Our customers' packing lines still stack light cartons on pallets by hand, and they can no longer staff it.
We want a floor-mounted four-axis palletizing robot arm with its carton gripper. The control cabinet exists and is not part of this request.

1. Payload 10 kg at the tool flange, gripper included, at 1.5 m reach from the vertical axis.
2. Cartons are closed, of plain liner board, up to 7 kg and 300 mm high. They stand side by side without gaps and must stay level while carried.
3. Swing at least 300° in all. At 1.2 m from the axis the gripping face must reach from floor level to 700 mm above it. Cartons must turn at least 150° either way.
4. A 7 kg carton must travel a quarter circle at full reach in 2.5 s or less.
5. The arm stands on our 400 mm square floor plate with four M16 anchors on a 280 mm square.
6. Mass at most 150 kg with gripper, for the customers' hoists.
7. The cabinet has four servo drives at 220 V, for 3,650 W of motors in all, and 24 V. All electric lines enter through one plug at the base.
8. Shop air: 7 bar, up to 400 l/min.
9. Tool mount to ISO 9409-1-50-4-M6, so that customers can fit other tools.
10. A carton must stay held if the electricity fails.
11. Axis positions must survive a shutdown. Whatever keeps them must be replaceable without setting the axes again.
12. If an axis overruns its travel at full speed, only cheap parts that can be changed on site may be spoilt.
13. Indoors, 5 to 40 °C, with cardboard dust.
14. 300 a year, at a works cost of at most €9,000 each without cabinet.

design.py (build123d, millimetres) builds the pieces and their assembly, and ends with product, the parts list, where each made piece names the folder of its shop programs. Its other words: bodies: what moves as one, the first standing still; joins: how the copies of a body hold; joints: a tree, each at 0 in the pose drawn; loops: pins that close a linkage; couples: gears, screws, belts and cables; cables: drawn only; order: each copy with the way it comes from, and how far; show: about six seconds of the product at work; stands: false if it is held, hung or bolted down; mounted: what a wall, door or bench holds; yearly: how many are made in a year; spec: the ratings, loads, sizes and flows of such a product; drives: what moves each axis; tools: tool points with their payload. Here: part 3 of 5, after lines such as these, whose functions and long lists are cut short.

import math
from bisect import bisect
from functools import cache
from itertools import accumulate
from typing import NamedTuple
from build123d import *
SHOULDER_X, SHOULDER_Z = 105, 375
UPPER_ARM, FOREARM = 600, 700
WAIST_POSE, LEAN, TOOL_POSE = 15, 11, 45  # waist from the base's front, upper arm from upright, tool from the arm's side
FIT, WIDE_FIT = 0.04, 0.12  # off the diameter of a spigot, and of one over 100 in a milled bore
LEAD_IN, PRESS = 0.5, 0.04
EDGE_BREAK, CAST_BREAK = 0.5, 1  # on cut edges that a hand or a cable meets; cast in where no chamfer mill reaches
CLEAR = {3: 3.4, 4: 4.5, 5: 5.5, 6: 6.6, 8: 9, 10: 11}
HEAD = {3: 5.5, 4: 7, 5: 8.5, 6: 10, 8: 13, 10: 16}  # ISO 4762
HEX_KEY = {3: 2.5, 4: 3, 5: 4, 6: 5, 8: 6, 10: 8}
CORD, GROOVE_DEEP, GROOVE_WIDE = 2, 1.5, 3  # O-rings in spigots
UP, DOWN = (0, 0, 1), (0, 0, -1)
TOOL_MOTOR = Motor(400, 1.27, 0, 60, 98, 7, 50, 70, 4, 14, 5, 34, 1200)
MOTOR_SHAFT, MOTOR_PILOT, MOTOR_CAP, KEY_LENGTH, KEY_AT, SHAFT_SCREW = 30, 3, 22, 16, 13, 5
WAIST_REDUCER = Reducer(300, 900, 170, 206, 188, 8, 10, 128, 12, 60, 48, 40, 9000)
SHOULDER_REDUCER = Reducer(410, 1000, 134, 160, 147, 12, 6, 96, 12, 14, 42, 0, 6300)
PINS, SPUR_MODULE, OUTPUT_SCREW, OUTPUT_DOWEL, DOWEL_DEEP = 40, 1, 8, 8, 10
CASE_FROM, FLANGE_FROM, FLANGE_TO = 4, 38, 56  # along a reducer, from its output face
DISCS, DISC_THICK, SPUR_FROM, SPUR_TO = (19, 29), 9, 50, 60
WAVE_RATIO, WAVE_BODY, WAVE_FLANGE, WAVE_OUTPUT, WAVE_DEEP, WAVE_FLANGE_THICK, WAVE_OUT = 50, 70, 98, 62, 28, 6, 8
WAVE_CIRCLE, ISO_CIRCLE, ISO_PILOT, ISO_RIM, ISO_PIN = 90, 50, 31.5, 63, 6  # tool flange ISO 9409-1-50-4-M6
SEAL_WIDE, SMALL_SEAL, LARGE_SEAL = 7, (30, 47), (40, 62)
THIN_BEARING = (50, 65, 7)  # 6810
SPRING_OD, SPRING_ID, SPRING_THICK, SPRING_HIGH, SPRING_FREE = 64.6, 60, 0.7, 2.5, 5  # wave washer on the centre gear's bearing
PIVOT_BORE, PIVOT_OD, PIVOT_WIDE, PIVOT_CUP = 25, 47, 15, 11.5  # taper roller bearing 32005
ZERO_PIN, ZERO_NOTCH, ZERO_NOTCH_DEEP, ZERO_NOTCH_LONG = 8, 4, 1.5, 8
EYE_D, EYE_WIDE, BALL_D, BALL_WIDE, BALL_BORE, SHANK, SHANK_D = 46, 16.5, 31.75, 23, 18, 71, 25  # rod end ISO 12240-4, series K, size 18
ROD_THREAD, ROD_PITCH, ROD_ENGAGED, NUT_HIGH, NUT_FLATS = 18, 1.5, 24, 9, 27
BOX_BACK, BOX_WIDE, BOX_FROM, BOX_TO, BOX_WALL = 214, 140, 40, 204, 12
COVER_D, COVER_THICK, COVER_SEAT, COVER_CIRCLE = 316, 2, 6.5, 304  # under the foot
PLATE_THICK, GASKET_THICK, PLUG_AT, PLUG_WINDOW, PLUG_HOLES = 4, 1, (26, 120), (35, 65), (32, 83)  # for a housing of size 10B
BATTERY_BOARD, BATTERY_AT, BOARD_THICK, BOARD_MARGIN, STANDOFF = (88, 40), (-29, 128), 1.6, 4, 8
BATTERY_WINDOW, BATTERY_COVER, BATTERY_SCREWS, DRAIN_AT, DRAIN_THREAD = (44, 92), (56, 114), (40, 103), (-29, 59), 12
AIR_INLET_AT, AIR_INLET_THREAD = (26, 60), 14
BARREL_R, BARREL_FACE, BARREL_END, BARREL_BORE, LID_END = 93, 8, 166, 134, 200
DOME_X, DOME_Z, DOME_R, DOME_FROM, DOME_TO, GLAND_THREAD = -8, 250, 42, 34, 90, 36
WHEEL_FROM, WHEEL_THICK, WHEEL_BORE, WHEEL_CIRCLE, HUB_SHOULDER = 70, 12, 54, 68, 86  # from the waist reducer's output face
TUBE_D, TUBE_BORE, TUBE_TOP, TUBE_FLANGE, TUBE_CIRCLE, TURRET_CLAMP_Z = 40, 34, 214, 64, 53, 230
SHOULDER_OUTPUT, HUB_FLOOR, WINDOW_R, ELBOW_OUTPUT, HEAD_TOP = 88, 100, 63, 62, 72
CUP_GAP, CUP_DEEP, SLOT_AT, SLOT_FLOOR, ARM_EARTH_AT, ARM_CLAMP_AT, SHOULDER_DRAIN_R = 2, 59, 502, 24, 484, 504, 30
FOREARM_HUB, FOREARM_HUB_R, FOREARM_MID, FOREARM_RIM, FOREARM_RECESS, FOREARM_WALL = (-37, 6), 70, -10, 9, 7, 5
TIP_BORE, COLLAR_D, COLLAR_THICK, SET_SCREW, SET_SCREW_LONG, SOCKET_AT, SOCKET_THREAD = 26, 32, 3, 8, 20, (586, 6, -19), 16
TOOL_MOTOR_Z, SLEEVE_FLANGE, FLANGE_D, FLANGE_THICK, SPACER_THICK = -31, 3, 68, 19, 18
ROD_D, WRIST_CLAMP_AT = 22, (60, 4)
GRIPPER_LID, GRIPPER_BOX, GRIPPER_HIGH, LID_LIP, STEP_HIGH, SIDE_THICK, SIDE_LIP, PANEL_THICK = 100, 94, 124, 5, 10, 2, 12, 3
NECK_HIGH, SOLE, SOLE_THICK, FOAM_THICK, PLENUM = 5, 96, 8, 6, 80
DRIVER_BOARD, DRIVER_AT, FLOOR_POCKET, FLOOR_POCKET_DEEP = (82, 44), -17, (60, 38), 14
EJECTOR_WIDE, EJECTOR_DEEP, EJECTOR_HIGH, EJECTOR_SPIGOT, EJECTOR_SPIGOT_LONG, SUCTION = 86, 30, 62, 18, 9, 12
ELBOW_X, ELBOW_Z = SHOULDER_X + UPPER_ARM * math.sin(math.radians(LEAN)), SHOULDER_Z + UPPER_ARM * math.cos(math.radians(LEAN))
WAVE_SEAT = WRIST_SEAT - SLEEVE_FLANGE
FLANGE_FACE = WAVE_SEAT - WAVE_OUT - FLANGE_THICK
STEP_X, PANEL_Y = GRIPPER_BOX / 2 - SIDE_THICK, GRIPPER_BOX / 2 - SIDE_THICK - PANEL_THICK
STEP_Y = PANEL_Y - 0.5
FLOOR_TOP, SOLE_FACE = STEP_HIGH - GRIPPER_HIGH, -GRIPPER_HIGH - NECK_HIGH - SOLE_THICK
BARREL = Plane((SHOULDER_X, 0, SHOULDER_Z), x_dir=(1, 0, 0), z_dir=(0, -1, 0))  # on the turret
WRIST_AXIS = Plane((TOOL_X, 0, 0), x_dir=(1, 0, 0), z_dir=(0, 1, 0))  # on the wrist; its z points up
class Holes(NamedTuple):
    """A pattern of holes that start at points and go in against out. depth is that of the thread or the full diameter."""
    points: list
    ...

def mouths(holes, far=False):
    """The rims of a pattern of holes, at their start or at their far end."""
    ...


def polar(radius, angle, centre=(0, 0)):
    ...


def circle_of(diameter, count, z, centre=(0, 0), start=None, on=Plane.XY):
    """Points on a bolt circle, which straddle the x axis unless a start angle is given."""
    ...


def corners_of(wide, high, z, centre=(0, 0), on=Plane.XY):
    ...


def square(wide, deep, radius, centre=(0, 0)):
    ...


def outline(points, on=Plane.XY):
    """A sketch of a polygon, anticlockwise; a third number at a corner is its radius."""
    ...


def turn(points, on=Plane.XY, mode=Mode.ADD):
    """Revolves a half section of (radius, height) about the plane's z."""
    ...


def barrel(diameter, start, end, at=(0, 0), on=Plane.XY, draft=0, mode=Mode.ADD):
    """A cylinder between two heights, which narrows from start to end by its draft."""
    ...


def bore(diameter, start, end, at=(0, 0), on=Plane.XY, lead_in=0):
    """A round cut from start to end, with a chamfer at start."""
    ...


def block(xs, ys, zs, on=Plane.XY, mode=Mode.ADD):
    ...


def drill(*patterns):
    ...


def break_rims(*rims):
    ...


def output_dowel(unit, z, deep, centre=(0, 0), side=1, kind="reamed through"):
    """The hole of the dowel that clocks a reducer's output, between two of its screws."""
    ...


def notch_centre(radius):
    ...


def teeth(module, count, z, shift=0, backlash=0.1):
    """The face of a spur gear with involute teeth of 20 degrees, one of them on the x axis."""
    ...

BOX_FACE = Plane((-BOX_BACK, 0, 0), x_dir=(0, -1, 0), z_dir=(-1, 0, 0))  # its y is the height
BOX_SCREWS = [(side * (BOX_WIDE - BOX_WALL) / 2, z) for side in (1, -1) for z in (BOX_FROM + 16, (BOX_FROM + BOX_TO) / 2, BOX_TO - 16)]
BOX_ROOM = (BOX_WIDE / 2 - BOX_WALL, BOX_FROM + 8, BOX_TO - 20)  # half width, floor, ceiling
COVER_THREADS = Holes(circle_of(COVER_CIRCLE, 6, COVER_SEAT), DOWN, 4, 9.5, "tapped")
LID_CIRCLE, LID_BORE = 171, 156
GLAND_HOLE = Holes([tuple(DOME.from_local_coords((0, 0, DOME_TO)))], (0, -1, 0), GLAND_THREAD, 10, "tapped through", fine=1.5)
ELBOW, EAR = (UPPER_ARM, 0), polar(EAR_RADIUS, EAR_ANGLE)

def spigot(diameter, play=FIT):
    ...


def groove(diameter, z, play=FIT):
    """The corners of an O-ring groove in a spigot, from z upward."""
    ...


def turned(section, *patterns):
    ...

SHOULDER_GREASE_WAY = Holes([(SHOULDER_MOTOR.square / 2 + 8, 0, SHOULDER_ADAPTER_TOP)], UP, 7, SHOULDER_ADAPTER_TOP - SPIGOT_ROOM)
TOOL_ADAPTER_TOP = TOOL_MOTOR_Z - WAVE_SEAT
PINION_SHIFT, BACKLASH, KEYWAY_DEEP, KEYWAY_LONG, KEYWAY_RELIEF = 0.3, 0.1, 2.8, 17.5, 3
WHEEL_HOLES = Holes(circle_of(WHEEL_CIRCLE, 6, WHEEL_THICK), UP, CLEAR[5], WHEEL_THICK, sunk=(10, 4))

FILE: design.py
ROD_THREADED, ROD_RELIEF = ROD_ENGAGED + NUT_HIGH + 2, 4
TOMMY_HOLE = Holes([(ROD_D / 2, 0, ROD_THREADED + 25)], (1, 0, 0), 5, ROD_D)  # for the bar that turns the rod to level the tool


def rod_section(centres):
    """A levelling rod from z = 0: a right-hand thread M18 x 1.5 below, a left-hand one above."""
    length, core = centres - 2 * (SHANK - ROD_ENGAGED), ROD_THREAD / 2 - 1.2
    end = [(0, 0), (ROD_THREAD / 2, 0, 1.5), (ROD_THREAD / 2, ROD_THREADED - 1), (core, ROD_THREADED - 1), (core, ROD_THREADED - 1 + ROD_RELIEF), (ROD_D / 2, ROD_THREADED - 1 + ROD_RELIEF, LEAD_IN)]
    return [*end, *[(r, length - z, *chamfer) for r, z, *chamfer in end[::-1]]]


def make_rear_rod():
    return turned(rod_section(UPPER_ARM), TOMMY_HOLE)


def make_top_rod():
    return turned(rod_section(FOREARM), TOMMY_HOLE)


LID_HIGH = LID_END - BARREL_END
SHOULDER_LID = [(0, LID_HIGH - 4), (LID_BORE / 2, LID_HIGH - 4, 4), (LID_BORE / 2, 0, EDGE_BREAK), (BARREL_R, 0, 1), (BARREL_R, LID_HIGH, 1.2), (0, LID_HIGH)]
LID_HOLES = Holes(circle_of(LID_CIRCLE, 4, LID_HIGH), UP, CLEAR[5], LID_HIGH, sunk=(10, 14))
GREASE_PIPE_D, GREASE_PIPE_LONG = 12, 180
LID_PIPE_HOLE = Holes([(*SHOULDER_GREASE_WAY.points[0][:2], LID_HIGH)], UP, GREASE_PIPE_D + 0.5, 4)
LID_MOUTHS = [*mouths(LID_HOLES), *mouths(LID_PIPE_HOLE)]


def make_shoulder_lid():
    with BuildPart() as lid:
        turn(SHOULDER_LID)
        drill(LID_HOLES, LID_PIPE_HOLE)
        break_rims(*LID_MOUTHS)
    return lid.part


# The tool face is z = 0 on the flange and on the spacer: ISO 9409-1-50-4-M6
WAVE_PILOT, FLANGE_RING, ISO_RECESS, ISO_STEP, ISO_SPIGOT = 24, 28, 6, 6, 4
TOOL_FLANGE = [(0, ISO_RECESS), (ISO_PILOT / 2, ISO_RECESS), (ISO_PILOT / 2, 0, LEAD_IN), (spigot(ISO_RIM), 0, LEAD_IN), (spigot(ISO_RIM), ISO_STEP), (FLANGE_D / 2, ISO_STEP, LEAD_IN),
               (FLANGE_D / 2, FLANGE_THICK, LEAD_IN), (spigot(WAVE_PILOT), FLANGE_THICK), (spigot(WAVE_PILOT), FLANGE_THICK + 3, LEAD_IN), (0, FLANGE_THICK + 3)]
FLANGE_HOLES = Holes(circle_of(ISO_CIRCLE, 8, 0), DOWN, CLEAR[4], FLANGE_THICK, sunk=(8, 8))
FLANGE_THREADS = Holes(circle_of(ISO_CIRCLE, 4, 0), DOWN, 6, 14, "tapped")
FLANGE_DOWEL = Holes([(ISO_CIRCLE / 2, 0, 0)], DOWN, ISO_PIN, 7, "reamed")


def make_tool_flange():
    with BuildPart() as flange:
        turn(TOOL_FLANGE)
        with BuildSketch(Plane.XY.offset(FLANGE_THICK)):  # its O-ring keeps the wave unit's grease in
            Circle(FLANGE_RING / 2 + GROOVE_WIDE)
            Circle(FLANGE_RING / 2, mode=Mode.SUBTRACT)
        extrude(amount=-GROOVE_DEEP, mode=Mode.SUBTRACT)
        bore(ZERO_NOTCH, FLANGE_THICK, FLANGE_THICK - ZERO_NOTCH_LONG, notch_centre(FLANGE_D / 2))
        drill(FLANGE_HOLES, FLANGE_THREADS, FLANGE_DOWEL)
    return flange.part


TOOL_SPACER = [(10, -ISO_SPIGOT), (spigot(ISO_PILOT), -ISO_SPIGOT, LEAD_IN), (spigot(ISO_PILOT), 0), (FLANGE_D / 2 - 1, 0, LEAD_IN), (FLANGE_D / 2 - 1, SPACER_THICK, 1.5), (spigot(ISO_PILOT), SPACER_THICK), (spigot(ISO_PILOT), SPACER_THICK + ISO_SPIGOT, LEAD_IN), (10, SPACER_THICK + ISO_SPIGOT)]
SPACER_HOLES = Holes(circle_of(ISO_CIRCLE, 4, SPACER_THICK), UP, CLEAR[6], SPACER_THICK)
SPACER_DOWEL = Holes([(ISO_CIRCLE / 2, 0, SPACER_THICK)], UP, ISO_PIN, SPACER_THICK, "reamed through")


def make_tool_spacer():
    return turned(TOOL_SPACER, SPACER_HOLES, SPACER_DOWEL)


# ---------------------------------------------------------------- connector plate, seen from behind: x across, y the height
PLATE_OUTLINE = [(-BOX_WIDE / 2, BOX_FROM, 5), (BOX_WIDE / 2, BOX_FROM, 5), (BOX_WIDE / 2, BOX_TO, 5), (-BOX_WIDE / 2, BOX_TO, 5)]
GASKET_WINDOW = [(-BOX_ROOM[0], BOX_ROOM[1], 5), (BOX_ROOM[0], BOX_ROOM[1], 5), (BOX_ROOM[0], BOX_ROOM[2], 5), (-BOX_ROOM[0], BOX_ROOM[2], 5)]
PLUG_CUTOUT = [(PLUG_AT[0] + a * PLUG_WINDOW[0] / 2, PLUG_AT[1] + b * PLUG_WINDOW[1] / 2, 2) for a, b in ((-1, -1), (1, -1), (1, 1), (-1, 1))]
PLATE_HOLES = Holes([(*p, PLATE_THICK) for p in BOX_SCREWS], UP, CLEAR[5], PLATE_THICK)
PLATE_PLUG_THREADS = Holes(corners_of(*PLUG_HOLES, PLATE_THICK, PLUG_AT), UP, 4, PLATE_THICK, "tapped through")


def board_holes(size, z, centre=(0, 0)):
    return corners_of(size[0] - 2 * BOARD_MARGIN, size[1] - 2 * BOARD_MARGIN, z, centre)


PLATE_COVER_THREADS = Holes(corners_of(*BATTERY_SCREWS, PLATE_THICK, BATTERY_AT), UP, 4, PLATE_THICK, "tapped through")
PLATE_DRAIN_HOLE = Holes([(*DRAIN_AT, PLATE_THICK)], UP, DRAIN_THREAD + 0.4, PLATE_THICK)
PLATE_AIR_HOLE = Holes([(*AIR_INLET_AT, PLATE_THICK)], UP, AIR_INLET_THREAD + 0.4, PLATE_THICK)
BATTERY_COVER_HOLES = Holes(corners_of(*BATTERY_SCREWS, PLATE_THICK), UP, CLEAR[4], PLATE_THICK)
BATTERY_BOARD_THREADS = Holes(board_holes(BATTERY_BOARD[::-1], PLATE_THICK), UP, 3, PLATE_THICK, "tapped through")


def make_connector_plate():
    with BuildPart() as plate:
        extrude(outline(PLATE_OUTLINE), PLATE_THICK)
        extrude(outline(PLUG_CUTOUT), PLATE_THICK, mode=Mode.SUBTRACT)
        extrude(outline(square(*BATTERY_WINDOW, 2, BATTERY_AT)), PLATE_THICK, mode=Mode.SUBTRACT)
        drill(PLATE_HOLES, PLATE_PLUG_THREADS, PLATE_COVER_THREADS, PLATE_DRAIN_HOLE, PLATE_AIR_HOLE)
    return plate.part


def make_battery_cover():
    """It comes off with the battery board on it, while the main connector stays plugged in."""
    with BuildPart() as cover:
        extrude(outline(square(*BATTERY_COVER, 4)), PLATE_THICK)
        drill(BATTERY_COVER_HOLES, BATTERY_BOARD_THREADS)
    return cover.part


def make_battery_gasket():
    with BuildPart() as gasket:
        extrude(outline(square(*BATTERY_COVER, 4)), GASKET_THICK)
        extrude(outline(square(*BATTERY_WINDOW, 2)), GASKET_THICK, mode=Mode.SUBTRACT)
        drill(BATTERY_COVER_HOLES)
    return gasket.part


def make_connector_gasket():
    with BuildPart() as gasket:
        extrude(outline(PLATE_OUTLINE), GASKET_THICK)
        extrude(outline(GASKET_WINDOW), GASKET_THICK, mode=Mode.SUBTRACT)
        drill(PLATE_HOLES)
    return gasket.part


COVER_HOLES = Holes([(x, y, 0) for x, y, z in COVER_THREADS.points], DOWN, 4.8, COVER_THICK)  # ISO 273 coarse


def make_base_cover():
    with BuildPart() as cover:
        barrel(COVER_D, 0, COVER_THICK)
        drill(COVER_HOLES)
    return cover.part


def bare_board(size, *patterns):
    with BuildPart() as board:
        extrude(outline(square(*size, 2)), BOARD_THICK)
        drill(Holes(board_holes(size, BOARD_THICK), UP, 3.2, BOARD_THICK), *patterns)
    return board.part


CELL_AT, CELL_PEGS = (0, -7), 16.8  # holder of size CR123 (2/3 A), for a 3.6 V cell ER17330
CAPACITOR_AT, CAPACITOR_LEADS, CAPACITOR_HOLE = (33, 0), 5, 1.5  # 1 F, 5.5 V, which keeps the turn counts while the cell is changed


def make_battery_board():
    return bare_board(BATTERY_BOARD, Holes(circle_of(CELL_PEGS, 2, BOARD_THICK, CELL_AT, start=0), UP, 3, BOARD_THICK),
                      Holes(circle_of(CAPACITOR_LEADS, 2, BOARD_THICK, CAPACITOR_AT, start=90), UP, CAPACITOR_HOLE, BOARD_THICK))


def make_gripper_board():
    return bare_board(DRIVER_BOARD)


# ---------------------------------------------------------------- vacuum gripper: its top is z = 0, its window looks toward -y
# The pad pulls 380 N at the 60 kPa where the vacuum switch lets the arm lift. With a factor of 2, on a carton 300 high, that is 8.5 kg up to 4 m/s2 sideways,
# and 4.5 kg at the waist's full speed and reach: the controller holds this tool to that. The box, built and tested on the bench, hangs on its lid by four screws.
# Plain liner lets 20 to 68 l/min through the pad's opening at 60 kPa. The ejector draws 90 there, so the vacuum settles at 66 kPa or more. Its valve is open at rest: the grip outlasts a loss of power while the air lasts.
SIDE_SCREWS = [(y, z) for z in (-LID_LIP - STEP_HIGH / 2, FLOOR_TOP - STEP_HIGH / 2) for y in (-26, 26)]
STEP = square(2 * STEP_X, 2 * STEP_Y, 2)
EJECTOR_SCREWS, GLAND_AT, INLET_AT, EXHAUST_AT, EXHAUST = [(-26, -102), (8, -102)], (-22, -38), (-22, -62), (28, -83), (12, 48)  # on the back
PORT_AT, FILTER_AT = (0, 25), (0, 16)  # in the floor
LID_SIDE_THREADS, FLOOR_SIDE_THREADS = ([Holes([(side * STEP_X, y, z) for y, z in screws], (side, 0, 0), 4, 9, "tapped") for side in (1, -1)] for screws in (SIDE_SCREWS[:2], SIDE_SCREWS[2:]))
GRIPPER_LID_HOLES = Holes(circle_of(ISO_CIRCLE, 4, 0), UP, CLEAR[6], LID_LIP + STEP_HIGH)
GRIPPER_LID_DOWEL = Holes([(ISO_CIRCLE / 2, 0, 0)], UP, ISO_PIN, 7, "reamed")
PLENUM_DEEP, FILTER_D, FILTER_ROOM = 2, 44, 36
FLOOR_PORT = Holes([(*PORT_AT, FLOOR_TOP)], UP, EJECTOR_SPIGOT, EJECTOR_SPIGOT_LONG + 1)
FLOOR_WAY = Holes(FLOOR_PORT.points, UP, SUCTION, FLOOR_TOP - SOLE_FACE - PLENUM_DEEP)
FLOOR_BOARD_THREADS = Holes(board_holes(DRIVER_BOARD, FLOOR_TOP, (0, DRIVER_AT)), UP, 3, 6, "tapped")
NECK = square(2 * STEP_X + 2, 2 * STEP_X, 2)


def make_gripper_lid():
    with BuildPart() as lid:
        extrude(outline(square(GRIPPER_LID, GRIPPER_LID, 2)), -LID_LIP)
        extrude(outline(STEP, Plane.XY.offset(-LID_LIP)), -STEP_HIGH)
        bore(ISO_PILOT, 0, -ISO_RECESS, lead_in=LEAD_IN)
        drill(GRIPPER_LID_HOLES, GRIPPER_LID_DOWEL, *LID_SIDE_THREADS)
    return lid.part


def make_gripper_floor():
    with BuildPart() as floor:
        extrude(outline(square(SOLE, SOLE, 3), Plane.XY.offset(SOLE_FACE)), SOLE_THICK)
        extrude(outline(NECK, Plane.XY.offset(SOLE_FACE + SOLE_THICK)), NECK_HIGH)
        extrude(outline(STEP, Plane.XY.offset(-GRIPPER_HIGH)), STEP_HIGH)
        extrude(outline(square(PLENUM, PLENUM, 9), Plane.XY.offset(SOLE_FACE)), PLENUM_DEEP, mode=Mode.SUBTRACT)
        extrude(outline(square(*FLOOR_POCKET, 9, (0, DRIVER_AT)), Plane.XY.offset(FLOOR_TOP)), -FLOOR_POCKET_DEEP, mode=Mode.SUBTRACT)
        bore(FILTER_ROOM, SOLE_FACE, SOLE_FACE + 3 * PLENUM_DEEP, FILTER_AT)  # behind the filter
        bore(FLOOR_PORT.d, FLOOR_TOP, FLOOR_TOP - FLOOR_PORT.depth, PORT_AT, lead_in=1)  # for the ejector's spigot
        drill(FLOOR_WAY, FLOOR_BOARD_THREADS, *FLOOR_SIDE_THREADS)
    return floor.part


def make_foam_pad():
    with BuildPart() as pad:
        extrude(outline(square(SOLE, SOLE, 3)), FOAM_THICK)
        extrude(outline(square(PLENUM, PLENUM, 9)), FOAM_THICK, mode=Mode.SUBTRACT)
    return pad.part


def make_gripper_side():
    """A channel whose lips hold the window and the back."""
    out, inside, lip = GRIPPER_BOX / 2, GRIPPER_BOX / 2 - SIDE_THICK, GRIPPER_BOX / 2 - SIDE_LIP
    with BuildPart() as side:
        extrude(outline([(lip, -out), (out, -out, 2 * SIDE_THICK), (out, out, 2 * SIDE_THICK), (lip, out), (lip, inside), (inside, inside, SIDE_THICK), (inside, -inside, SIDE_THICK), (lip, -inside)], Plane.XY.offset(-LID_LIP)), LID_LIP - GRIPPER_HIGH)
        drill(Holes([(out, y, z) for y, z in SIDE_SCREWS], (1, 0, 0), CLEAR[4], SIDE_THICK))
    return side.part


PANEL = square(2 * (STEP_X - SIDE_THICK), GRIPPER_HIGH - LID_LIP - 0.4, 1, (0, -(GRIPPER_HIGH + LID_LIP) / 2 - 0.2))
BACK_HOLES = Holes([(*p, PANEL_THICK) for p in EJECTOR_SCREWS], UP, CLEAR[4], PANEL_THICK)
BACK_GLAND = Holes([(*GLAND_AT, PANEL_THICK)], UP, 12.4, PANEL_THICK)
BACK_INLET, BACK_VENT = Holes([(*INLET_AT, PANEL_THICK)], UP, 14, PANEL_THICK), square(*EXHAUST, 4, EXHAUST_AT)


def make_gripper_window():
    with BuildPart() as window:
        extrude(outline(PANEL), PANEL_THICK)
    return window.part


def make_gripper_back():
    with BuildPart() as back:
        extrude(outline(PANEL), PANEL_THICK)
        extrude(outline(BACK_VENT), PANEL_THICK, mode=Mode.SUBTRACT)
        drill(BACK_HOLES, BACK_GLAND, BACK_INLET)
    return back.part


# ---------------------------------------------------------------- bought: servo motors, inside
def motor_rooms(motor):
    """Heights of the stator's room, the brake's room and the rear wall, and the bearings' outside diameter."""
    rear = motor.length - MOTOR_CAP
    brake = rear - 10 - (30 if motor.brake else 0)
    return 14, brake, rear, 2 * motor.shaft + 2


def motor_plugs(motor):
    """The front ends of the power plug and the encoder plug."""
    rear = motor.length - MOTOR_CAP
    return (motor.square / 2 + 7, -10, rear - 26), (motor.square / 2 + 3, 12, rear + 2)


def make_motor_housing(motor):
    front, brake, rear, bearing = motor_rooms(motor)
    x, y, z = motor_plugs(motor)[0]
    with BuildPart() as housing:
        with BuildSketch():
            Rectangle(motor.square, motor.square)
            Circle(motor.circle / 2 + motor.screw, mode=Mode.INTERSECT)
        extrude(amount=motor.flange)
        with BuildSketch():
            RegularPolygon(motor.square / 2 - 1, 8, major_radius=False, rotation=22.5)
        extrude(amount=rear)
        barrel(motor.pilot - FIT, 0, -MOTOR_PILOT)
        block((x - 10, x + 8), (y - 10, y + 10), (z, z + 22))
        turn([(0, -MOTOR_PILOT), (motor.shaft / 2 + 1, -MOTOR_PILOT), (motor.shaft / 2 + 1, 2), (bearing / 2, 2), (bearing / 2, front), (motor.square / 2 - 5, front), (motor.square / 2 - 5, rear - 10), (bearing / 2, rear - 10), (bearing / 2, rear - 2),
              (motor.shaft / 2 + 1, rear - 2), (motor.shaft / 2 + 1, rear), (0, rear)], mode=Mode.SUBTRACT)
        drill(Holes(circle_of(motor.circle, 4, motor.flange), UP, CLEAR[motor.screw], motor.flange))
    return housing.part


def make_motor_stator(motor):
    front, brake = motor_rooms(motor)[:2]
    outer, gap, first = motor.square / 2 - 5, 0.28 * motor.square, (front + brake - motor.stack) / 2
    last = first + motor.stack
    return turned([(gap, first), (gap + 2, first), (gap + 2, first - 7, 2), (outer - 3, first - 7, 2), (outer - 3, first), (outer, first), (outer, last), (outer - 3, last), (outer - 3, last + 7, 2), (gap + 2, last + 7, 2), (gap + 2, last), (gap, last)])


def make_motor_rotor(motor):
    """Shaft, magnets, brake disc and the encoder's code disc."""
    front, brake, rear, bearing = motor_rooms(motor)
    shaft, magnets, first = motor.shaft / 2, 0.28 * motor.square - 0.6, (front + brake - motor.stack) / 2
    disc = [(shaft + 2, brake + 1), (0.36 * motor.square, brake + 1), (0.36 * motor.square, brake + 4), (shaft + 2, brake + 4)] if motor.brake else []
    with BuildPart() as rotor:
        turn([(0, -MOTOR_SHAFT), (shaft, -MOTOR_SHAFT, LEAD_IN), (shaft, 10), (shaft + 2, 10), (shaft + 2, first), (magnets, first), (magnets, first + motor.stack), (shaft + 2, first + motor.stack), *disc, (shaft + 2, rear - 10), (shaft, rear - 10),
              (shaft, rear - 1), (4.5, rear - 1), (4, rear + 6), (15, rear + 6), (15, rear + 7.5), (0, rear + 7.5)])
        add(make_key(motor.key, motor.shaft), mode=Mode.SUBTRACT)
        drill(Holes([(0, 0, -MOTOR_SHAFT)], DOWN, SHAFT_SCREW, 14, "tapped"))
    return rotor.part


def make_motor_bearing(motor):
    inner, outer = motor.shaft / 2 + 0.02, motor_rooms(motor)[3] / 2
    return turned([(inner, 0), (inner + 3, 0), (inner + 3, 1), (outer - 3, 1), (outer - 3, 0), (outer, 0), (outer, 8), (outer - 3, 8), (outer - 3, 7), (inner + 3, 7), (inner + 3, 8), (inner, 8)])


def make_motor_brake(motor):
    brake, rear = motor_rooms(motor)[1:3]
    inner, outer = motor.shaft / 2 + 5, motor.square / 2 - 5
    return turned([(inner, brake + 4.3), (outer - 3, brake + 4.3), (outer - 3, brake + 9), (outer, brake + 9), (outer, rear - 10), (inner + 9, rear - 10), (inner + 9, rear - 12), (inner, rear - 12)])


def make_motor_encoder(motor):
    """The cap with the encoder's board in it, and its plug."""
    rear, radius, (x, y, z) = motor.length - MOTOR_CAP, min(motor.square / 2 - 2, 36), motor_plugs(motor)[1]
    with BuildPart() as cap:
        turn([(radius - 3, rear), (radius, rear), (radius, motor.length, 3), (0, motor.length), (0, motor.length - 3), (radius - 3, motor.length - 3), (radius - 3, rear + 11), (3, rear + 11), (3, rear + 9), (radius - 3, rear + 9)])
        block((radius - 8, x + 6), (y - 7, y + 7), (z, motor.length - 4))
    return cap.part


@cache
def make_key(size, shaft):
    """Parallel key DIN 6885 A, as it lies in a motor's shaft."""
    with BuildPart() as key:
        with BuildSketch(Plane.YZ.offset(shaft / 2 - size * 0.6)):
            with Locations((0, -KEY_AT)):
                SlotOverall(KEY_LENGTH, size, rotation=90)
        extrude(amount=size)
    return key.part


# ---------------------------------------------------------------- bought: reducers, inside
# Their needle and ball bearings are drawn as plain seats and rings
CRANK_D, ECCENTRIC_D, POST_D, RACE, PLAY = 12, 18, 14, (9, 18.5), 0.03
MIDDLE = DISCS[1] - 0.5  # the two main bearings mirror about it
REDUCER_GROOVE = FLANGE_TO + 1.5


def reducer_posts(unit):
    return [polar(unit.crank_radius + 2, angle) for angle in (60, 120, 240, 300)]


def reducer_threads(unit):
    return Holes(circle_of(unit.output_circle, unit.output_count, 0), DOWN, OUTPUT_SCREW, 14, "tapped")


def carrier_dowel(unit):
    return output_dowel(unit, 0, DOWEL_DEEP, side=1 if unit.bore else -1, kind="reamed")


def reducer_case_holes(unit):
    return Holes(circle_of(unit.case_circle, unit.case_count, FLANGE_FROM), DOWN, CLEAR[unit.case_screw], FLANGE_TO - FLANGE_FROM)


TUBE_THREADS = Holes(circle_of(TUBE_CIRCLE, 4, 0), DOWN, 4, 9, "tapped")
WAIST_GREASE_PORTS = Holes([(0, side * 43, 0) for side in (1, -1)], DOWN, 8, RACE[1], "tapped through", fine=1)
SHOULDER_DRAIN = Holes([(0, SHOULDER_DRAIN_R, 0)], DOWN, 8, RACE[1], "tapped through", fine=1)
HUB_THREADS = Holes([(x, y, WHEEL_FROM) for x, y, z in WHEEL_HOLES.points], UP, 5, WHEEL_FROM - SPUR_TO - 1, "tapped through")
TUBE_RING_Z, LOWER_HUB_BEARING = 9, SPUR_FROM - 2 - THIN_BEARING[2]


def make_reducer_case(unit):
    """The ring with its forty pins."""
    seat, wall, outer = unit.inside / 2, unit.pin_radius + 0.2, spigot(unit.body)
    with BuildPart() as case:
        turn([(seat, CASE_FROM), (outer, CASE_FROM, 1), (outer, FLANGE_FROM), (unit.flange / 2, FLANGE_FROM, LEAD_IN), (unit.flange / 2, FLANGE_TO, LEAD_IN), (outer, FLANGE_TO), *groove(unit.body, REDUCER_GROOVE), (outer, unit.length, LEAD_IN),
              (seat, unit.length, LEAD_IN), (seat, 2 * MIDDLE - RACE[1]), (wall, 2 * MIDDLE - RACE[1]), (wall, RACE[1]), (seat, RACE[1])])
        with BuildSketch(Plane.XY.offset(DISCS[0])):
            with PolarLocations(unit.pin_radius, PINS):
                Circle(unit.pin_radius / 25)
        extrude(amount=DISCS[1] + DISC_THICK - DISCS[0])
        drill(reducer_case_holes(unit))
    return case.part


def make_reducer_carrier(unit):
    """Output flange and hold flange, joined by four posts through the discs."""
    outer, centre = spigot(unit.output), unit.bore / 2
    with BuildPart() as carrier:
        turn([(centre, 0), (outer, 0, LEAD_IN), (outer, RACE[0]), (outer - 4, RACE[1]), (centre, RACE[1])])
        turn([(centre + 12, 2 * MIDDLE - RACE[1]), (outer - 4, 2 * MIDDLE - RACE[1]), (outer, 2 * MIDDLE - RACE[0]), (outer, SPUR_FROM - 0.5), (centre + 12, SPUR_FROM - 0.5)])
        for at in reducer_posts(unit):
            barrel(POST_D, RACE[1], 2 * MIDDLE - RACE[1], at)
        for side in (1, -1):
            bore(CRANK_D + 2 * PLAY, RACE[0] - 1, SPUR_FROM, (side * unit.crank_radius, 0))
        drill(reducer_threads(unit), carrier_dowel(unit), *[SHOULDER_DRAIN] * (unit is SHOULDER_REDUCER))
        if unit.bore:
            bore(THIN_BEARING[1], LOWER_HUB_BEARING, SPUR_FROM)
            bore(unit.bore + 2 * GROOVE_DEEP, TUBE_RING_Z - GROOVE_WIDE / 2, TUBE_RING_Z + GROOVE_WIDE / 2)
            drill(TUBE_THREADS, WAIST_GREASE_PORTS)
    return carrier.part


def make_reducer_bearing(unit):
    """An angular-contact main bearing, with its outer face at z = 0."""
    inner, high = spigot(unit.output) + PLAY, RACE[1] - RACE[0]
    return turned([(inner, 0), (unit.inside / 2, 0), (unit.inside / 2, high), (inner - 4, high)])


def make_reducer_seal(unit):
    inner, outer = spigot(unit.output), unit.inside / 2
    return turned([(inner + 1.5, CASE_FROM), (outer, CASE_FROM), (outer, RACE[0]), (outer - 1.5, RACE[0]), (outer - 1.5, CASE_FROM + 1.5), (inner + 2.5, CASE_FROM + 1.5), (inner + 2, RACE[0] - 0.5), (inner - 0.45, RACE[0] - 0.8), (inner - 0.45, RACE[0] - 2.2)])


def make_reducer_crank(unit):
    """A crankshaft with two eccentrics and its spur gear."""
    with BuildPart() as crank:
        barrel(CRANK_D, RACE[0] - 0.9, SPUR_FROM)
        for side, z in zip((1, -1), DISCS):
            barrel(ECCENTRIC_D, z - 0.4, z + DISC_THICK + 0.4, (side * unit.throw, 0))
        extrude(teeth(SPUR_MODULE, unit.planet, SPUR_FROM, 0 if unit.bore else -PINION_SHIFT).rotate(Axis.Z, 180 / unit.planet), SPUR_TO - SPUR_FROM, dir=UP)
    return crank.part


def make_reducer_disc(unit):
    """A cycloid disc with one lobe less than there are pins."""
    points, steps = [], 8 * (PINS - 1)
    for t in (360 * k / steps for k in range(steps)):
        pin = Vector(polar(unit.pin_radius, t)) - Vector(polar(unit.throw, PINS * t))
        normal = (Vector(polar(unit.pin_radius, t)) - Vector(polar(unit.throw * PINS, PINS * t))).normalized()
        points.append(pin - normal * (unit.pin_radius / 25 + 0.08))
    with BuildPart() as disc:
        with BuildSketch():
            add(Face(Wire([Edge.make_three_point_arc(points[k], points[k + 1], points[(k + 2) % steps]) for k in range(0, steps, 2)])))
            Circle(unit.bore / 2 + 4 if unit.bore else 10, mode=Mode.SUBTRACT)
            with Locations((unit.crank_radius, 0), (-unit.crank_radius, 0)):
                Circle(ECCENTRIC_D / 2 + PLAY, mode=Mode.SUBTRACT)
            with Locations(*reducer_posts(unit)):
                Circle(POST_D / 2 + unit.throw + 0.5, mode=Mode.SUBTRACT)
        extrude(amount=DISC_THICK, dir=UP)
    return disc.part


def make_centre_gear():
    """The waist reducer's hollow input."""
    inner, journal, wheel, top = TUBE_D / 2 + 1, THIN_BEARING[0] / 2, spigot(WHEEL_BORE), HUB_SHOULDER + THIN_BEARING[2]
    with BuildPart() as gear:
        extrude(teeth(SPUR_MODULE, WAIST_REDUCER.sun, SPUR_FROM), SPUR_TO + 1 - SPUR_FROM, dir=UP)
        turn([(0, LOWER_HUB_BEARING), (journal, LOWER_HUB_BEARING), (journal, SPUR_FROM - 2), (wheel, SPUR_FROM - 2), (wheel, SPUR_TO + 1), (40, SPUR_TO + 1), (40, WHEEL_FROM), (wheel, WHEEL_FROM), (wheel, HUB_SHOULDER, LEAD_IN), (journal, HUB_SHOULDER), (journal, top, LEAD_IN), (0, top)])
        bore(2 * inner, 0, top)
        drill(HUB_THREADS)
    return gear.part


# Strain wave unit: its seat is z = 0, the output looks down. Its teeth and its oval cam are drawn round
WAVE_HOLES = Holes(circle_of(WAVE_CIRCLE, 8, -WAVE_FLANGE_THICK), DOWN, CLEAR[4], WAVE_FLANGE_THICK)
WAVE_THREADS = Holes(circle_of(ISO_CIRCLE, 8, -WAVE_OUT), DOWN, 4, 10, "tapped")
WAVE_GROOVE, WAVE_TEETH, WAVE_PITCH_R = 11, 19, 25.5


def make_wave_housing():
    race = WAVE_OUTPUT / 2 + PLAY
    return turned([(race, -WAVE_FLANGE_THICK), (WAVE_FLANGE / 2, -WAVE_FLANGE_THICK, 1), (WAVE_FLANGE / 2, 0), (spigot(WAVE_BODY), 0), *groove(WAVE_BODY, WAVE_GROOVE), (spigot(WAVE_BODY), WAVE_DEEP, LEAD_IN), (WAVE_PITCH_R + 0.05, WAVE_DEEP),
                   (WAVE_PITCH_R + 0.05, WAVE_TEETH), (28, WAVE_TEETH), (28, 9), (race, 9), (race, 2), (race + 3, -1), (race, -4)], WAVE_HOLES)


def make_wave_output():
    """The crossed roller bearing's inner ring with the flexspline's cup."""
    race = WAVE_OUTPUT / 2
    return turned([(WAVE_PILOT / 2, -WAVE_OUT, LEAD_IN), (race, -WAVE_OUT, LEAD_IN), (race, -4), (race + 3, -1), (race, 2), (race, 8), (WAVE_PITCH_R, 8), (WAVE_PITCH_R, WAVE_DEEP - 1), (WAVE_PITCH_R - 0.6, WAVE_DEEP - 1), (WAVE_PITCH_R - 0.6, 9), (7, 9), (7, 4 - WAVE_OUT), (WAVE_PILOT / 2, 4 - WAVE_OUT)], WAVE_THREADS)


def make_wave_generator():
    floor, top, hub = TOOL_ADAPTER_TOP - MOTOR_SHAFT, TOOL_ADAPTER_TOP - MOTOR_PILOT - 1, SMALL_SEAL[0] / 2
    with BuildPart() as generator:
        turn([(CLEAR[SHAFT_SCREW] / 2, WAVE_TEETH), (WAVE_PITCH_R - 0.65, WAVE_TEETH), (WAVE_PITCH_R - 0.65, WAVE_DEEP - 1), (hub, WAVE_DEEP - 1), (hub, top, 1), (TOOL_MOTOR.shaft / 2, top, LEAD_IN), (TOOL_MOTOR.shaft / 2, floor), (CLEAR[SHAFT_SCREW] / 2, floor)])
        block((0, TOOL_MOTOR.shaft / 2 + 2.3), (-TOOL_MOTOR.key / 2, TOOL_MOTOR.key / 2), (floor, top), mode=Mode.SUBTRACT)
    return generator.part


# ---------------------------------------------------------------- bought: bearings, seals, fittings
CUP_SLOPE, ROLLER_LEAN, ROLLER_APEX, ROLLER_MIDDLE, ROLLERS = 16, 14, -65.2, 74.4, 19  # 32005


def make_pivot_cup():
    slope = math.tan(math.radians(CUP_SLOPE))
    return turned([(0.04 - ROLLER_APEX * slope, 0), (PIVOT_OD / 2, 0, 0.6), (PIVOT_OD / 2, PIVOT_CUP, 0.3), (0.04 + (PIVOT_CUP - ROLLER_APEX) * slope, PIVOT_CUP)])


def make_pivot_cone():
    taper, slope, long = math.tan(math.radians(CUP_SLOPE - ROLLER_LEAN)), math.tan(math.radians(2 * ROLLER_LEAN - CUP_SLOPE)), 10
    small, large = ((z - ROLLER_APEX) * slope + 0.1 for z in (1.5, 12.6))
    with BuildPart() as cone:
        turn([(PIVOT_BORE / 2, 0, 0.3), (small + 0.6, 0), (small + 0.6, 1.5), (small, 1.5), (large, 12.6), (large + 1.8, 12.6), (large + 1.8, PIVOT_WIDE), (PIVOT_BORE / 2, PIVOT_WIDE, 0.6)])
        with Locations(*[Rot(0, 0, 360 * k / ROLLERS) * Pos(0, 0, ROLLER_APEX) * Rot(0, ROLLER_LEAN, 0) * Pos(0, 0, ROLLER_MIDDLE) for k in range(ROLLERS)]):
            Cone((ROLLER_MIDDLE - long / 2) * taper, (ROLLER_MIDDLE + long / 2) * taper, long)
    return cone.part


@cache
def make_ring(inner, outer, high):
    """A washer, shim, felt ring or bush."""
    return turned([(inner / 2, 0), (outer / 2, 0), (outer / 2, high), (inner / 2, high)])


def make_thin_bearing():
    inner, outer, high = THIN_BEARING[0] / 2 + 0.02, THIN_BEARING[1] / 2, THIN_BEARING[2]
    return turned([(inner, 0, 0.3), (inner + 2.5, 0), (inner + 2.5, 0.6), (outer - 2.5, 0.6), (outer - 2.5, 0), (outer, 0, 0.3), (outer, high, 0.3), (outer - 2.5, high), (outer - 2.5, high - 0.6), (inner + 2.5, high - 0.6), (inner + 2.5, high), (inner, high, 0.3)])


def make_wave_washer():
    """Three waves, at the working height."""
    crest = (SPRING_HIGH - SPRING_THICK) / 2
    edges = [Edge.make_spline([(*polar(diameter / 2, angle), crest * (1 + math.cos(math.radians(3 * angle)))) for angle in range(0, 360, 10)], periodic=True) for diameter in (SPRING_ID, SPRING_OD)]
    with BuildPart() as washer:
        extrude(Face.make_surface_from_curves(*edges), SPRING_THICK, dir=UP)
    return washer.part


@cache
def make_lip_seal(size):
    """Rotary shaft seal DIN 3760; the grease is below z = 0."""
    shaft, outer = size[0] / 2, size[1] / 2
    return turned([(shaft, 2), (shaft + 1.6, 0.4), (shaft + 2.5, 0.8), (shaft + 2.1, 5), (outer - 2.5, 5), (outer - 2.5, 0), (outer, 0, 0.6), (outer, SEAL_WIDE, 0.6), (shaft + 1.5, SEAL_WIDE), (shaft + 1.4, 5)])


@cache
def make_o_ring(inner):
    with BuildPart() as ring:
        Torus((inner + CORD) / 2, CORD / 2)
    return ring.part


def hexagon(flats, start, end, mode=Mode.ADD):
    with BuildSketch(Plane.XY.offset(start)) as sketch:
        RegularPolygon(flats / 2, 6, major_radius=False)
    extrude(sketch.sketch, end - start, mode=mode)


@cache
def make_screw(size, length):
    """Socket cap screw ISO 4762."""
    with BuildPart() as screw:
        turn([(0, -length), (size / 2, -length, size / 12), (size / 2, 0), (HEAD[size] / 2, 0), (HEAD[size] / 2, size, size / 10), (0, size)])
        hexagon(HEX_KEY[size], 0.45 * size, size, Mode.SUBTRACT)
    return screw.part


@cache
def make_dowel(size, length):
    return turned([(0, 0), (size / 2, 0, size / 10), (size / 2, length, size / 10), (0, length)])


def make_diamond_pin():
    """A locating pin whose head bears along x only: the reducer's pilot centres the joint, and the pin clocks it."""
    radius = OUTPUT_DOWEL / 2
    with BuildPart() as pin:
        turn([(0, 0), (radius, 0, 0.8), (radius, DOWEL_DEEP), (radius - 0.01, DOWEL_DEEP), (radius - 0.01, 2 * DOWEL_DEEP, 0.8), (0, 2 * DOWEL_DEEP)])
        with BuildSketch(Plane.XY.offset(DOWEL_DEEP)) as relief:
            Circle(OUTPUT_DOWEL)
            Polygon((1.5 * radius, 0), (0, 0.8 * radius), (-1.5 * radius, 0), (0, -0.8 * radius), align=None, mode=Mode.SUBTRACT)
        extrude(relief.sketch, DOWEL_DEEP, mode=Mode.SUBTRACT)
    return pin.part


def make_set_screw():
    """ISO 4026, with its socket at z = 0."""
    with BuildPart() as screw:
        turn([(0, -SET_SCREW_LONG), (SET_SCREW / 2, -SET_SCREW_LONG, 0.6), (SET_SCREW / 2, 0), (0, 0)])
        hexagon(4, -7.8, 0, Mode.SUBTRACT)
    return screw.part


def make_grease_plug():
    with BuildPart() as plug:
        turn([(0, -8), (4, -8, 0.6), (4, 0), (6, 0), (6, 3, 0.4), (0, 3)])
        hexagon(4, -1, 3, Mode.SUBTRACT)
    return plug.part


def make_grease_nipple():
    with BuildPart() as nipple:
        with BuildSketch():
            RegularPolygon(4.5, 6, major_radius=False, rotation=30)
        extrude(amount=3)
        turn([(0, -5.5), (4, -5.5, 0.6), (4, 0), (3, 0), (3, 3), (2.45, 4.4), (2.45, 5.8), (3.25, 6.8), (3.25, 7.9), (1.6, 10.5), (0, 10.5)])
        bore(2, 10, 11)
        with Locations((0, 0, 9.6)):
            Sphere(0.9)
        bore(2.5, -5.5, 3)
    return nipple.part


def make_drain_fitting():
    with BuildPart() as fitting:
        hexagon(10, 0, 5)
        turn([(0, -8), (4, -8, 0.6), (4, 5), (3, 5), (3, 13), (3.5, 13), (2.8, 17), (0, 17)])
        bore(4.5, -8, 17)
    return fitting.part


def make_grease_pipe():
    with BuildPart() as pipe:
        turn([(0, -8), (4, -8, 0.6), (4, 0), (GREASE_PIPE_D / 2, 0), (GREASE_PIPE_D / 2, GREASE_PIPE_LONG, LEAD_IN), (0, GREASE_PIPE_LONG)])
        hexagon(GREASE_PIPE_D + 1, GREASE_PIPE_LONG - 20, GREASE_PIPE_LONG - 8)
        bore(5, -8, GREASE_PIPE_LONG)
        bore(8, GREASE_PIPE_LONG, GREASE_PIPE_LONG - 8)
    return pipe.part


DRAIN_PORT_HEAD, DRAIN_PORT_THREAD, DRAIN_PORT_TIP = 10, 12, 24

def make_drain_port():
    """A bulkhead fitting, with its head on z = 0 and its barb below."""
    with BuildPart() as port:
        hexagon(17, 0, DRAIN_PORT_HEAD)
        turn([(0, -DRAIN_PORT_TIP), (2.8, -DRAIN_PORT_TIP), (3.5, 4 - DRAIN_PORT_TIP), (3, 4 - DRAIN_PORT_TIP), (3, -DRAIN_PORT_THREAD), (DRAIN_THREAD / 2, -DRAIN_PORT_THREAD, 0.6), (DRAIN_THREAD / 2, 0), (0, 0)])
        bore(4.5, -DRAIN_PORT_TIP, DRAIN_PORT_HEAD)
        bore(8, DRAIN_PORT_HEAD, 0)
    return port.part


TERMINAL_THICK, TERMINAL_BARREL, TERMINAL_SLEEVE, TERMINAL_AXIS = 0.8, (6.5, 11.3), (7.3, 17.8), (0, 2)


def make_earth_terminal():
    """The ring lies on z = 0, the wire leaves along +x."""
    with BuildPart() as terminal:
        barrel(9.5, 0, TERMINAL_THICK)
        block((0, 7.1), (-1.7, 1.7), (0, TERMINAL_THICK))
        bore(5.3, 0, TERMINAL_THICK)
        barrel(4, *TERMINAL_BARREL, TERMINAL_AXIS, Plane.YZ)
        bore(4 - 2 * TERMINAL_THICK, *TERMINAL_BARREL, TERMINAL_AXIS, Plane.YZ)
    return terminal.part


def make_earth_sleeve():
    with BuildPart() as sleeve:
        barrel(4.9, *TERMINAL_SLEEVE, TERMINAL_AXIS, Plane.YZ)
        fillet(sleeve.edges().filter_by(GeomType.CIRCLE).sort_by(Axis.X)[-1], 0.2)
        bore(4.06, *TERMINAL_SLEEVE, TERMINAL_AXIS, Plane.YZ)
    return sleeve.part


def make_grommet(hole, wide, collar, *ways, centre=(0, 0)):
    """A split grommet that grips what passes, each way as (diameter, place). The groove runs from z = 0 down by its width; the collar stands above, on its centre."""
    on = Plane.XY.shift_origin((*centre, 0))
    radius, grip = hole / 2, max(diameter / 2 + math.hypot(*at) for diameter, at in ways) + 3
    with BuildPart() as grommet:
        turn([(0, -wide - 2), (radius + 1.5, -wide - 2, 1), (radius + 1.5, -wide), (radius, -wide), (radius, 0), (radius + 3, 0), (radius + 3, 2, 1), (0, 2)])
        turn([(0, 2), (grip + 1, 2), (grip, 2 + collar), (0, 2 + collar)], on)
        for diameter, at in ways:
            bore(diameter, -wide - 2, 2 + collar, at, on)
    return grommet.part


def make_rod_end():
    """The ball's centre is the origin; the shank points along +x."""
    shank = Plane.YZ
    with BuildPart() as end:
        Cylinder(EYE_D / 2, EYE_WIDE)
        fillet(end.edges().filter_by(GeomType.CIRCLE), 3)
        turn([(0, EYE_D / 2 - 6), (EYE_WIDE / 2 - 1, EYE_D / 2 - 6), (SHANK_D / 2, EYE_D / 2 + 8), (SHANK_D / 2, SHANK - 14), (NUT_FLATS / 2 - 0.5, SHANK - 10), (0, SHANK - 10)], shank)
        with BuildSketch(shank.offset(SHANK - 10)):
            RegularPolygon(NUT_FLATS / 2, 6, major_radius=False)
        extrude(amount=10)
        bore(ROD_THREAD, SHANK, SHANK - ROD_ENGAGED - 8, on=shank)
        Sphere(BALL_D / 2 + PLAY, mode=Mode.SUBTRACT)
    return end.part


def make_rod_end_ball():
    with BuildPart() as ball:
        Sphere(BALL_D / 2)
        Box(BALL_D, BALL_D, BALL_WIDE, mode=Mode.INTERSECT)
        for side in (1, -1):
            bore(BALL_BORE, side * BALL_WIDE / 2, 0, lead_in=0.3)
    return ball.part


def make_lock_nut():
    with BuildPart() as nut:
        hexagon(NUT_FLATS, 0, NUT_HIGH)
        turn([(ROD_THREAD / 2, 0), (15.7, 0, 2), (15.7, NUT_HIGH, 2), (ROD_THREAD / 2, NUT_HIGH)], mode=Mode.INTERSECT)
    return nut.part


CONDUIT, SMALL_CONDUIT, WRIST_CONDUIT = 42.5, 34.5, 18.5  # the wrist's conduit is divisible, with a bore of 14.3, and closes over leads that have their plugs
CLAMP_HIGH, CLAMP_STUD, ELBOW_CLAMP_HIGH, ELBOW_CLAMP_TILT, WRIST_CLAMP_HIGH = 32, 8, 64, 45, 19
POWER, SIGNAL, LEAD, EARTH, HOSE, TUBE = 8, 6, 5, 3.4, 8, 6  # cables and air lines
# Packed, the harness is 25.2 across: it turns freely in the liners, and the two clamps' screws squeeze it
LINER_BORE, LINER_LONG, LINER_FLANGE, LINER_FLANGE_THICK = 30, 26, 42, 2
LINING_BORE, BAND_BORE, BAND_THICK, BAND_WIDE, BAND_SLIT, BAND_SCREW_AT = 24.5, 30, 1.5, 12, 4, 22


def make_tube_liner():
    return turned([(LINER_BORE / 2, -LINER_LONG + LINER_FLANGE_THICK, LEAD_IN), (TUBE_BORE / 2, -LINER_LONG + LINER_FLANGE_THICK, LEAD_IN), (TUBE_BORE / 2, 0), (LINER_FLANGE / 2, 0), (LINER_FLANGE / 2, LINER_FLANGE_THICK), (LINER_BORE / 2, LINER_FLANGE_THICK, 1.5)])


def make_conduit_gland():
    with BuildPart() as gland:
        turn([(15, -GLAND_HOLE.depth), (GLAND_THREAD / 2, -GLAND_HOLE.depth, 1), (GLAND_THREAD / 2, 0), (25, 0), (25, 9), (26.5, 10), (26.5, 18), (25, 19), (25, 26, 1), (CONDUIT / 2 + 0.3, 26), (CONDUIT / 2 + 0.3, 8), (15, 8)])
    return gland.part


def clamp_band(size, high, tilt=0):
    """The middle of a clamp's band, whose lowest point lies over the stud; z is the way of what it holds."""
    return Plane(Pos(-size / 2 * math.sin(math.radians(tilt)), 0, high) * Rot(0, 90 - tilt, 0))


def make_clamp(size, high, tilt=0):
    """A band on a stud M8; what it holds runs along x, and rises by the tilt."""
    band, radius = clamp_band(size, high, tilt), size / 2
    with BuildPart() as clamp:
        barrel(8, -CLAMP_STUD, 0)
        hexagon(13, 0, high - radius * math.cos(math.radians(tilt)) + 1)
        turn([(0, -6), (radius + 2.5, -6), (radius + 2.5, -3), (radius + 1.5, -3), (radius + 1.5, 3), (radius + 2.5, 3), (radius + 2.5, 6), (0, 6)], band)
        bore(size, -16, 16, on=band)
    return clamp.part


def make_harness_clamp(high):
    """A slit band on a stud M8, with the screw that draws it shut; what it holds runs along x."""
    band, radius, ear = clamp_band(BAND_BORE, high), BAND_BORE / 2, BAND_SLIT / 2 + 2
    with BuildPart() as clamp:
        barrel(8, -CLAMP_STUD, 0)
        hexagon(11, 0, high - radius + 1)
        barrel(BAND_BORE + 2 * BAND_THICK, -BAND_WIDE / 2, BAND_WIDE / 2, on=band)
        block((-BAND_WIDE / 2, BAND_WIDE / 2), (-BAND_SCREW_AT - 5, 0), (high - ear, high + ear))
        block((-BAND_WIDE, BAND_WIDE), (-BAND_BORE, 0), (high - BAND_SLIT / 2, high + BAND_SLIT / 2), mode=Mode.SUBTRACT)
        bore(BAND_BORE, -BAND_WIDE, BAND_WIDE, on=band)
        with Locations((0, -BAND_SCREW_AT, high + ear)):
            add(make_screw(5, 12))
    return clamp.part


def make_clamp_lining(high):
    with BuildPart() as lining:
        turn([(LINING_BORE / 2, -BAND_WIDE / 2, 1), (BAND_BORE / 2, -BAND_WIDE / 2), (BAND_BORE / 2, BAND_WIDE / 2), (LINING_BORE / 2, BAND_WIDE / 2, 1)], clamp_band(BAND_BORE, high))
    return lining.part


PLUG_FLANGE = 5


def make_main_connector():
    """Heavy-duty connector, size 10B: bulkhead housing, insert and hood; its flange lies on z = 0."""
    with BuildPart() as plug:
        extrude(outline(square(43, PLUG_HOLES[1] + 10, 3)), PLUG_FLANGE)
        extrude(outline(square(PLUG_WINDOW[0] - 1, PLUG_WINDOW[1] - 1, 2)), -PLATE_THICK - 12)
        extrude(outline(square(41, PLUG_WINDOW[1] + 7, 5), Plane.XY.offset(PLUG_FLANGE)), 24)
        extrude(outline(square(43, PLUG_WINDOW[1] + 8, 6), Plane.XY.offset(PLUG_FLANGE + 24)), 68, taper=2)
        for side in (1, -1):
            barrel(7, 19, 26, (0, 38), Plane((0, 0, 0), x_dir=(0, side, 0), z_dir=(side, 0, 0)))
        with Locations((0, 12, PLUG_FLANGE + 92)):
            add(turned([(0, 0), (14, 0), (14, 8), (17, 8), (17, 24, 2), (12, 24), (12, 30, 1), (0, 30)]))
        drill(Holes(corners_of(*PLUG_HOLES, PLUG_FLANGE), UP, CLEAR[4], PLUG_FLANGE))
    return plug.part


def make_standoff():
    with BuildPart() as standoff:
        hexagon(5.5, 0, STANDOFF)
        barrel(3, -3, 0)
        bore(3, STANDOFF, STANDOFF - 6)
    return standoff.part


def make_lead_plug():
    return turned([(0, 0), (4, 0), (5, 12), (6.5, 12), (6.5, 26), (7.5, 26), (7.5, 38, 1), (4.5, 38), (4.5, 42), (0, 42)])


SOCKET_FLANGE, SOCKET_TAIL, SOCKET_DEEP, PLUG_BEND, PLUG_ARM = 4, 12, 8.5, 26, 29  # M12 connectors IEC 61076-2-101, without their contacts


def make_tool_socket():
    with BuildPart() as socket:
        hexagon(18, 0, SOCKET_FLANGE)
        turn([(0, -SOCKET_TAIL), (SOCKET_THREAD / 2, -SOCKET_TAIL, 1), (SOCKET_THREAD / 2, 0), (0, 0)])
        bore(12, SOCKET_FLANGE, SOCKET_FLANGE - SOCKET_DEEP - 0.5)
    return socket.part


def make_tool_plug():
    """Its tip is z = 0; the lead leaves along +x."""
    with BuildPart() as plug:
        turn([(0, 0), (6, 0, 0.4), (6, SOCKET_DEEP), (10, SOCKET_DEEP), (10, 14), (9.5, 14), (9.5, PLUG_BEND + 9.5, 3), (0, PLUG_BEND + 9.5)])
        barrel(17, 0, PLUG_ARM, (0, PLUG_BEND), Plane.YZ)
    return plug.part


def make_air_coupling():
    with BuildPart() as coupling:
        turn([(0, 0), (5, 0), (5, 10), (6.5, 10), (6.5, 18), (7.5, 18), (7.5, 38, 1), (0, 38)])
        hexagon(14, 10, 17)
        bore(7.2, 38, 24)
        bore(6, 0, 10)
    return coupling.part


AIR_INLET_HEAD, AIR_INLET_TAIL, UNION_LONG = 12, 20, 36  # push-in fittings, without their collets


def make_air_inlet():
    """A bulkhead union, with its head on z = 0."""
    with BuildPart() as inlet:
        hexagon(17, 0, 5)
        turn([(0, -AIR_INLET_TAIL), (AIR_INLET_THREAD / 2, -AIR_INLET_TAIL, 0.6), (AIR_INLET_THREAD / 2, AIR_INLET_HEAD, 1), (0, AIR_INLET_HEAD)])
        bore(HOSE, -AIR_INLET_TAIL, AIR_INLET_HEAD)
    return inlet.part


def make_hose_union():
    return turned([(HOSE / 2, 0), (7, 0, 1), (7, UNION_LONG / 2), (6, UNION_LONG / 2 + 2), (6, UNION_LONG, 1), (TUBE / 2, UNION_LONG), (TUBE / 2, UNION_LONG / 2), (HOSE / 2, UNION_LONG / 2)])


def make_cable_tie():
    """It closes round a lead and a tube that run along z, side by side along x."""
    with BuildPart() as tie:
        with BuildSketch():
            SlotOverall(LEAD + TUBE + 3, TUBE + 2.6)
            with Locations((0, TUBE / 2 + 3)):
                RectangleRounded(7, 5, 1)
            SlotOverall(LEAD + TUBE + 0.4, TUBE, mode=Mode.SUBTRACT)
        extrude(amount=3.8, both=True)
    return tie.part


EJECTOR_FRONT, EJECTOR_TOP, EJECTOR_GROOVE, EJECTOR_INLET, AIR_VALVE_AT = PANEL_Y - EJECTOR_DEEP, FLOOR_TOP + EJECTOR_HIGH, -6, 14, (26, 20, 12)
EJECTOR_THREADS = Holes([(x, PANEL_Y, z) for x, z in EJECTOR_SCREWS], (0, 1, 0), 4, 8, "tapped")
EJECTOR_PORTS = Holes([(x, EJECTOR_FRONT, EJECTOR_TOP - 14) for x in (-24, 15.5)], (0, -1, 0), 5, PORT_AT[1] - SUCTION / 2 - EJECTOR_FRONT, "tapped through")  # vent valve, vacuum switch


def make_ejector():
    """Three nozzle cartridges lie one above the other, with the air valve on top. Its spigot enters the floor, and it blows out through the back; nozzles, flap and silencer are drawn as open passages."""
    (x, z), (wide, high), back = EXHAUST_AT, EXHAUST, Plane.XZ.offset(-PANEL_Y)
    chamber, heights = (PORT_AT[1] - SUCTION / 2, PORT_AT[1] + SUCTION / 2), (z - high / 2, z + high / 2)
    with BuildPart() as ejector:
        extrude(outline(square(EJECTOR_WIDE, EJECTOR_DEEP, 3, (0, PANEL_Y - EJECTOR_DEEP / 2)), Plane.XY.offset(FLOOR_TOP)), EJECTOR_HIGH)
        block((0, 40), (AIR_VALVE_AT[1], AIR_VALVE_AT[1] + 15), (EJECTOR_TOP, EJECTOR_TOP + 2 * AIR_VALVE_AT[2]))
        turn([(0, -EJECTOR_SPIGOT_LONG), (spigot(EJECTOR_SPIGOT, WIDE_FIT), -EJECTOR_SPIGOT_LONG, LEAD_IN), *groove(EJECTOR_SPIGOT, EJECTOR_GROOVE, WIDE_FIT), (spigot(EJECTOR_SPIGOT, WIDE_FIT), 0), (0, 0)], Plane.XY.offset(FLOOR_TOP).shift_origin((*PORT_AT, FLOOR_TOP)))
        barrel(BACK_INLET.d - 1, 0, -EJECTOR_INLET, INLET_AT, back)
        bore(TUBE, -EJECTOR_INLET, 0, INLET_AT, back)
        bore(SUCTION, FLOOR_TOP - EJECTOR_SPIGOT_LONG, z, PORT_AT)
        block((-28, 19), chamber, heights, mode=Mode.SUBTRACT)
        extrude(outline(BACK_VENT, back), PANEL_Y - chamber[0], mode=Mode.SUBTRACT)
        for level in (z - high / 3, z, z + high / 3):
            bore(10, 0, x, (PORT_AT[1], level), Plane.YZ)
        drill(EJECTOR_THREADS, EJECTOR_PORTS)
    return ejector.part


VALVE_HIGH, SWITCH_HIGH = 36, 28


def make_vent_valve():
    with BuildPart() as valve:
        turn([(1, -5), (2.5, -5), (2.5, 0), (1, 0)])
        hexagon(14, 0, 8)
        barrel(18, 8, VALVE_HIGH)
    return valve.part


def make_vacuum_switch():
    with BuildPart() as switch:
        turn([(1, -5), (2.5, -5), (2.5, 0), (1, 0)])
        hexagon(12, 0, 6)
        barrel(12, 6, SWITCH_HIGH)
    return switch.part


def make_cable_gland():
    with BuildPart() as gland:
        hexagon(15, 0, 3.5)
        turn([(0, -8), (6, -8), (6, 5.5), (8.4, 5.5), (8.4, 17), (6, 22), (0, 22)])
        bore(5.4, -8, 22)
    return gland.part


def make_nut(size, flats, high):
    with BuildPart() as nut:
        hexagon(flats, 0, high)
        bore(size, 0, high)
    return nut.part


# ---------------------------------------------------------------- where the pieces stand
def side_view(x, z, angle=0):
    return Location(Plane((x, 0, z), x_dir=(math.cos(math.radians(angle)), 0, math.sin(math.radians(angle))), z_dir=(0, -1, 0)))


def spin(angle):
    return Rot(0, 0, angle)


def lift(z):
    return Pos(0, 0, z)


FLIP = Rot(180, 0, 0)
ON_BASE, ON_TURRET, ON_POST = spin(-WAIST_POSE), Location(), side_view(0, 0)
ON_ARM, ON_ELBOW, ON_WRIST = side_view(SHOULDER_X, SHOULDER_Z, 90 - LEAN), side_view(ELBOW_X, ELBOW_Z), side_view(ELBOW_X + FOREARM, ELBOW_Z)
ON_HEAD = ON_ARM * Pos(*ELBOW)
ON_COVER = ON_BASE * lift(COVER_SEAT - COVER_THICK)
ON_PLATE = ON_BASE * BOX_FACE.location * lift(GASKET_THICK)
ON_BATTERY_COVER, ON_DRAIN_PORT = ON_PLATE * Pos(*BATTERY_AT, PLATE_THICK + GASKET_THICK), ON_PLATE * Pos(*DRAIN_AT, PLATE_THICK)
ON_AIR_INLET = ON_PLATE * Pos(*AIR_INLET_AT, PLATE_THICK)
ON_BATTERY_BOARD = ON_BATTERY_COVER * lift(-STANDOFF) * spin(90) * FLIP
ON_WAVE = ON_WRIST * WRIST_AXIS.location * lift(WAVE_SEAT)
ON_FLANGE = ON_WRIST * WRIST_AXIS.location * lift(FLANGE_FACE) * spin(TOOL_POSE)
ON_GRIPPER = ON_FLANGE * lift(-SPACER_THICK)
ON_BACK = ON_GRIPPER * Location(Plane.XZ.offset(-PANEL_Y - PANEL_THICK))
ON_LID = Location(BARREL) * lift(-BARREL_END) * FLIP
ON_SHOULDER_ADAPTER = Location(BARREL) * lift(SHOULDER_OUTPUT - FLANGE_TO) * FLIP
ON_ELBOW_ADAPTER = ON_ELBOW * lift(FOREARM_HUB[0]) * FLIP
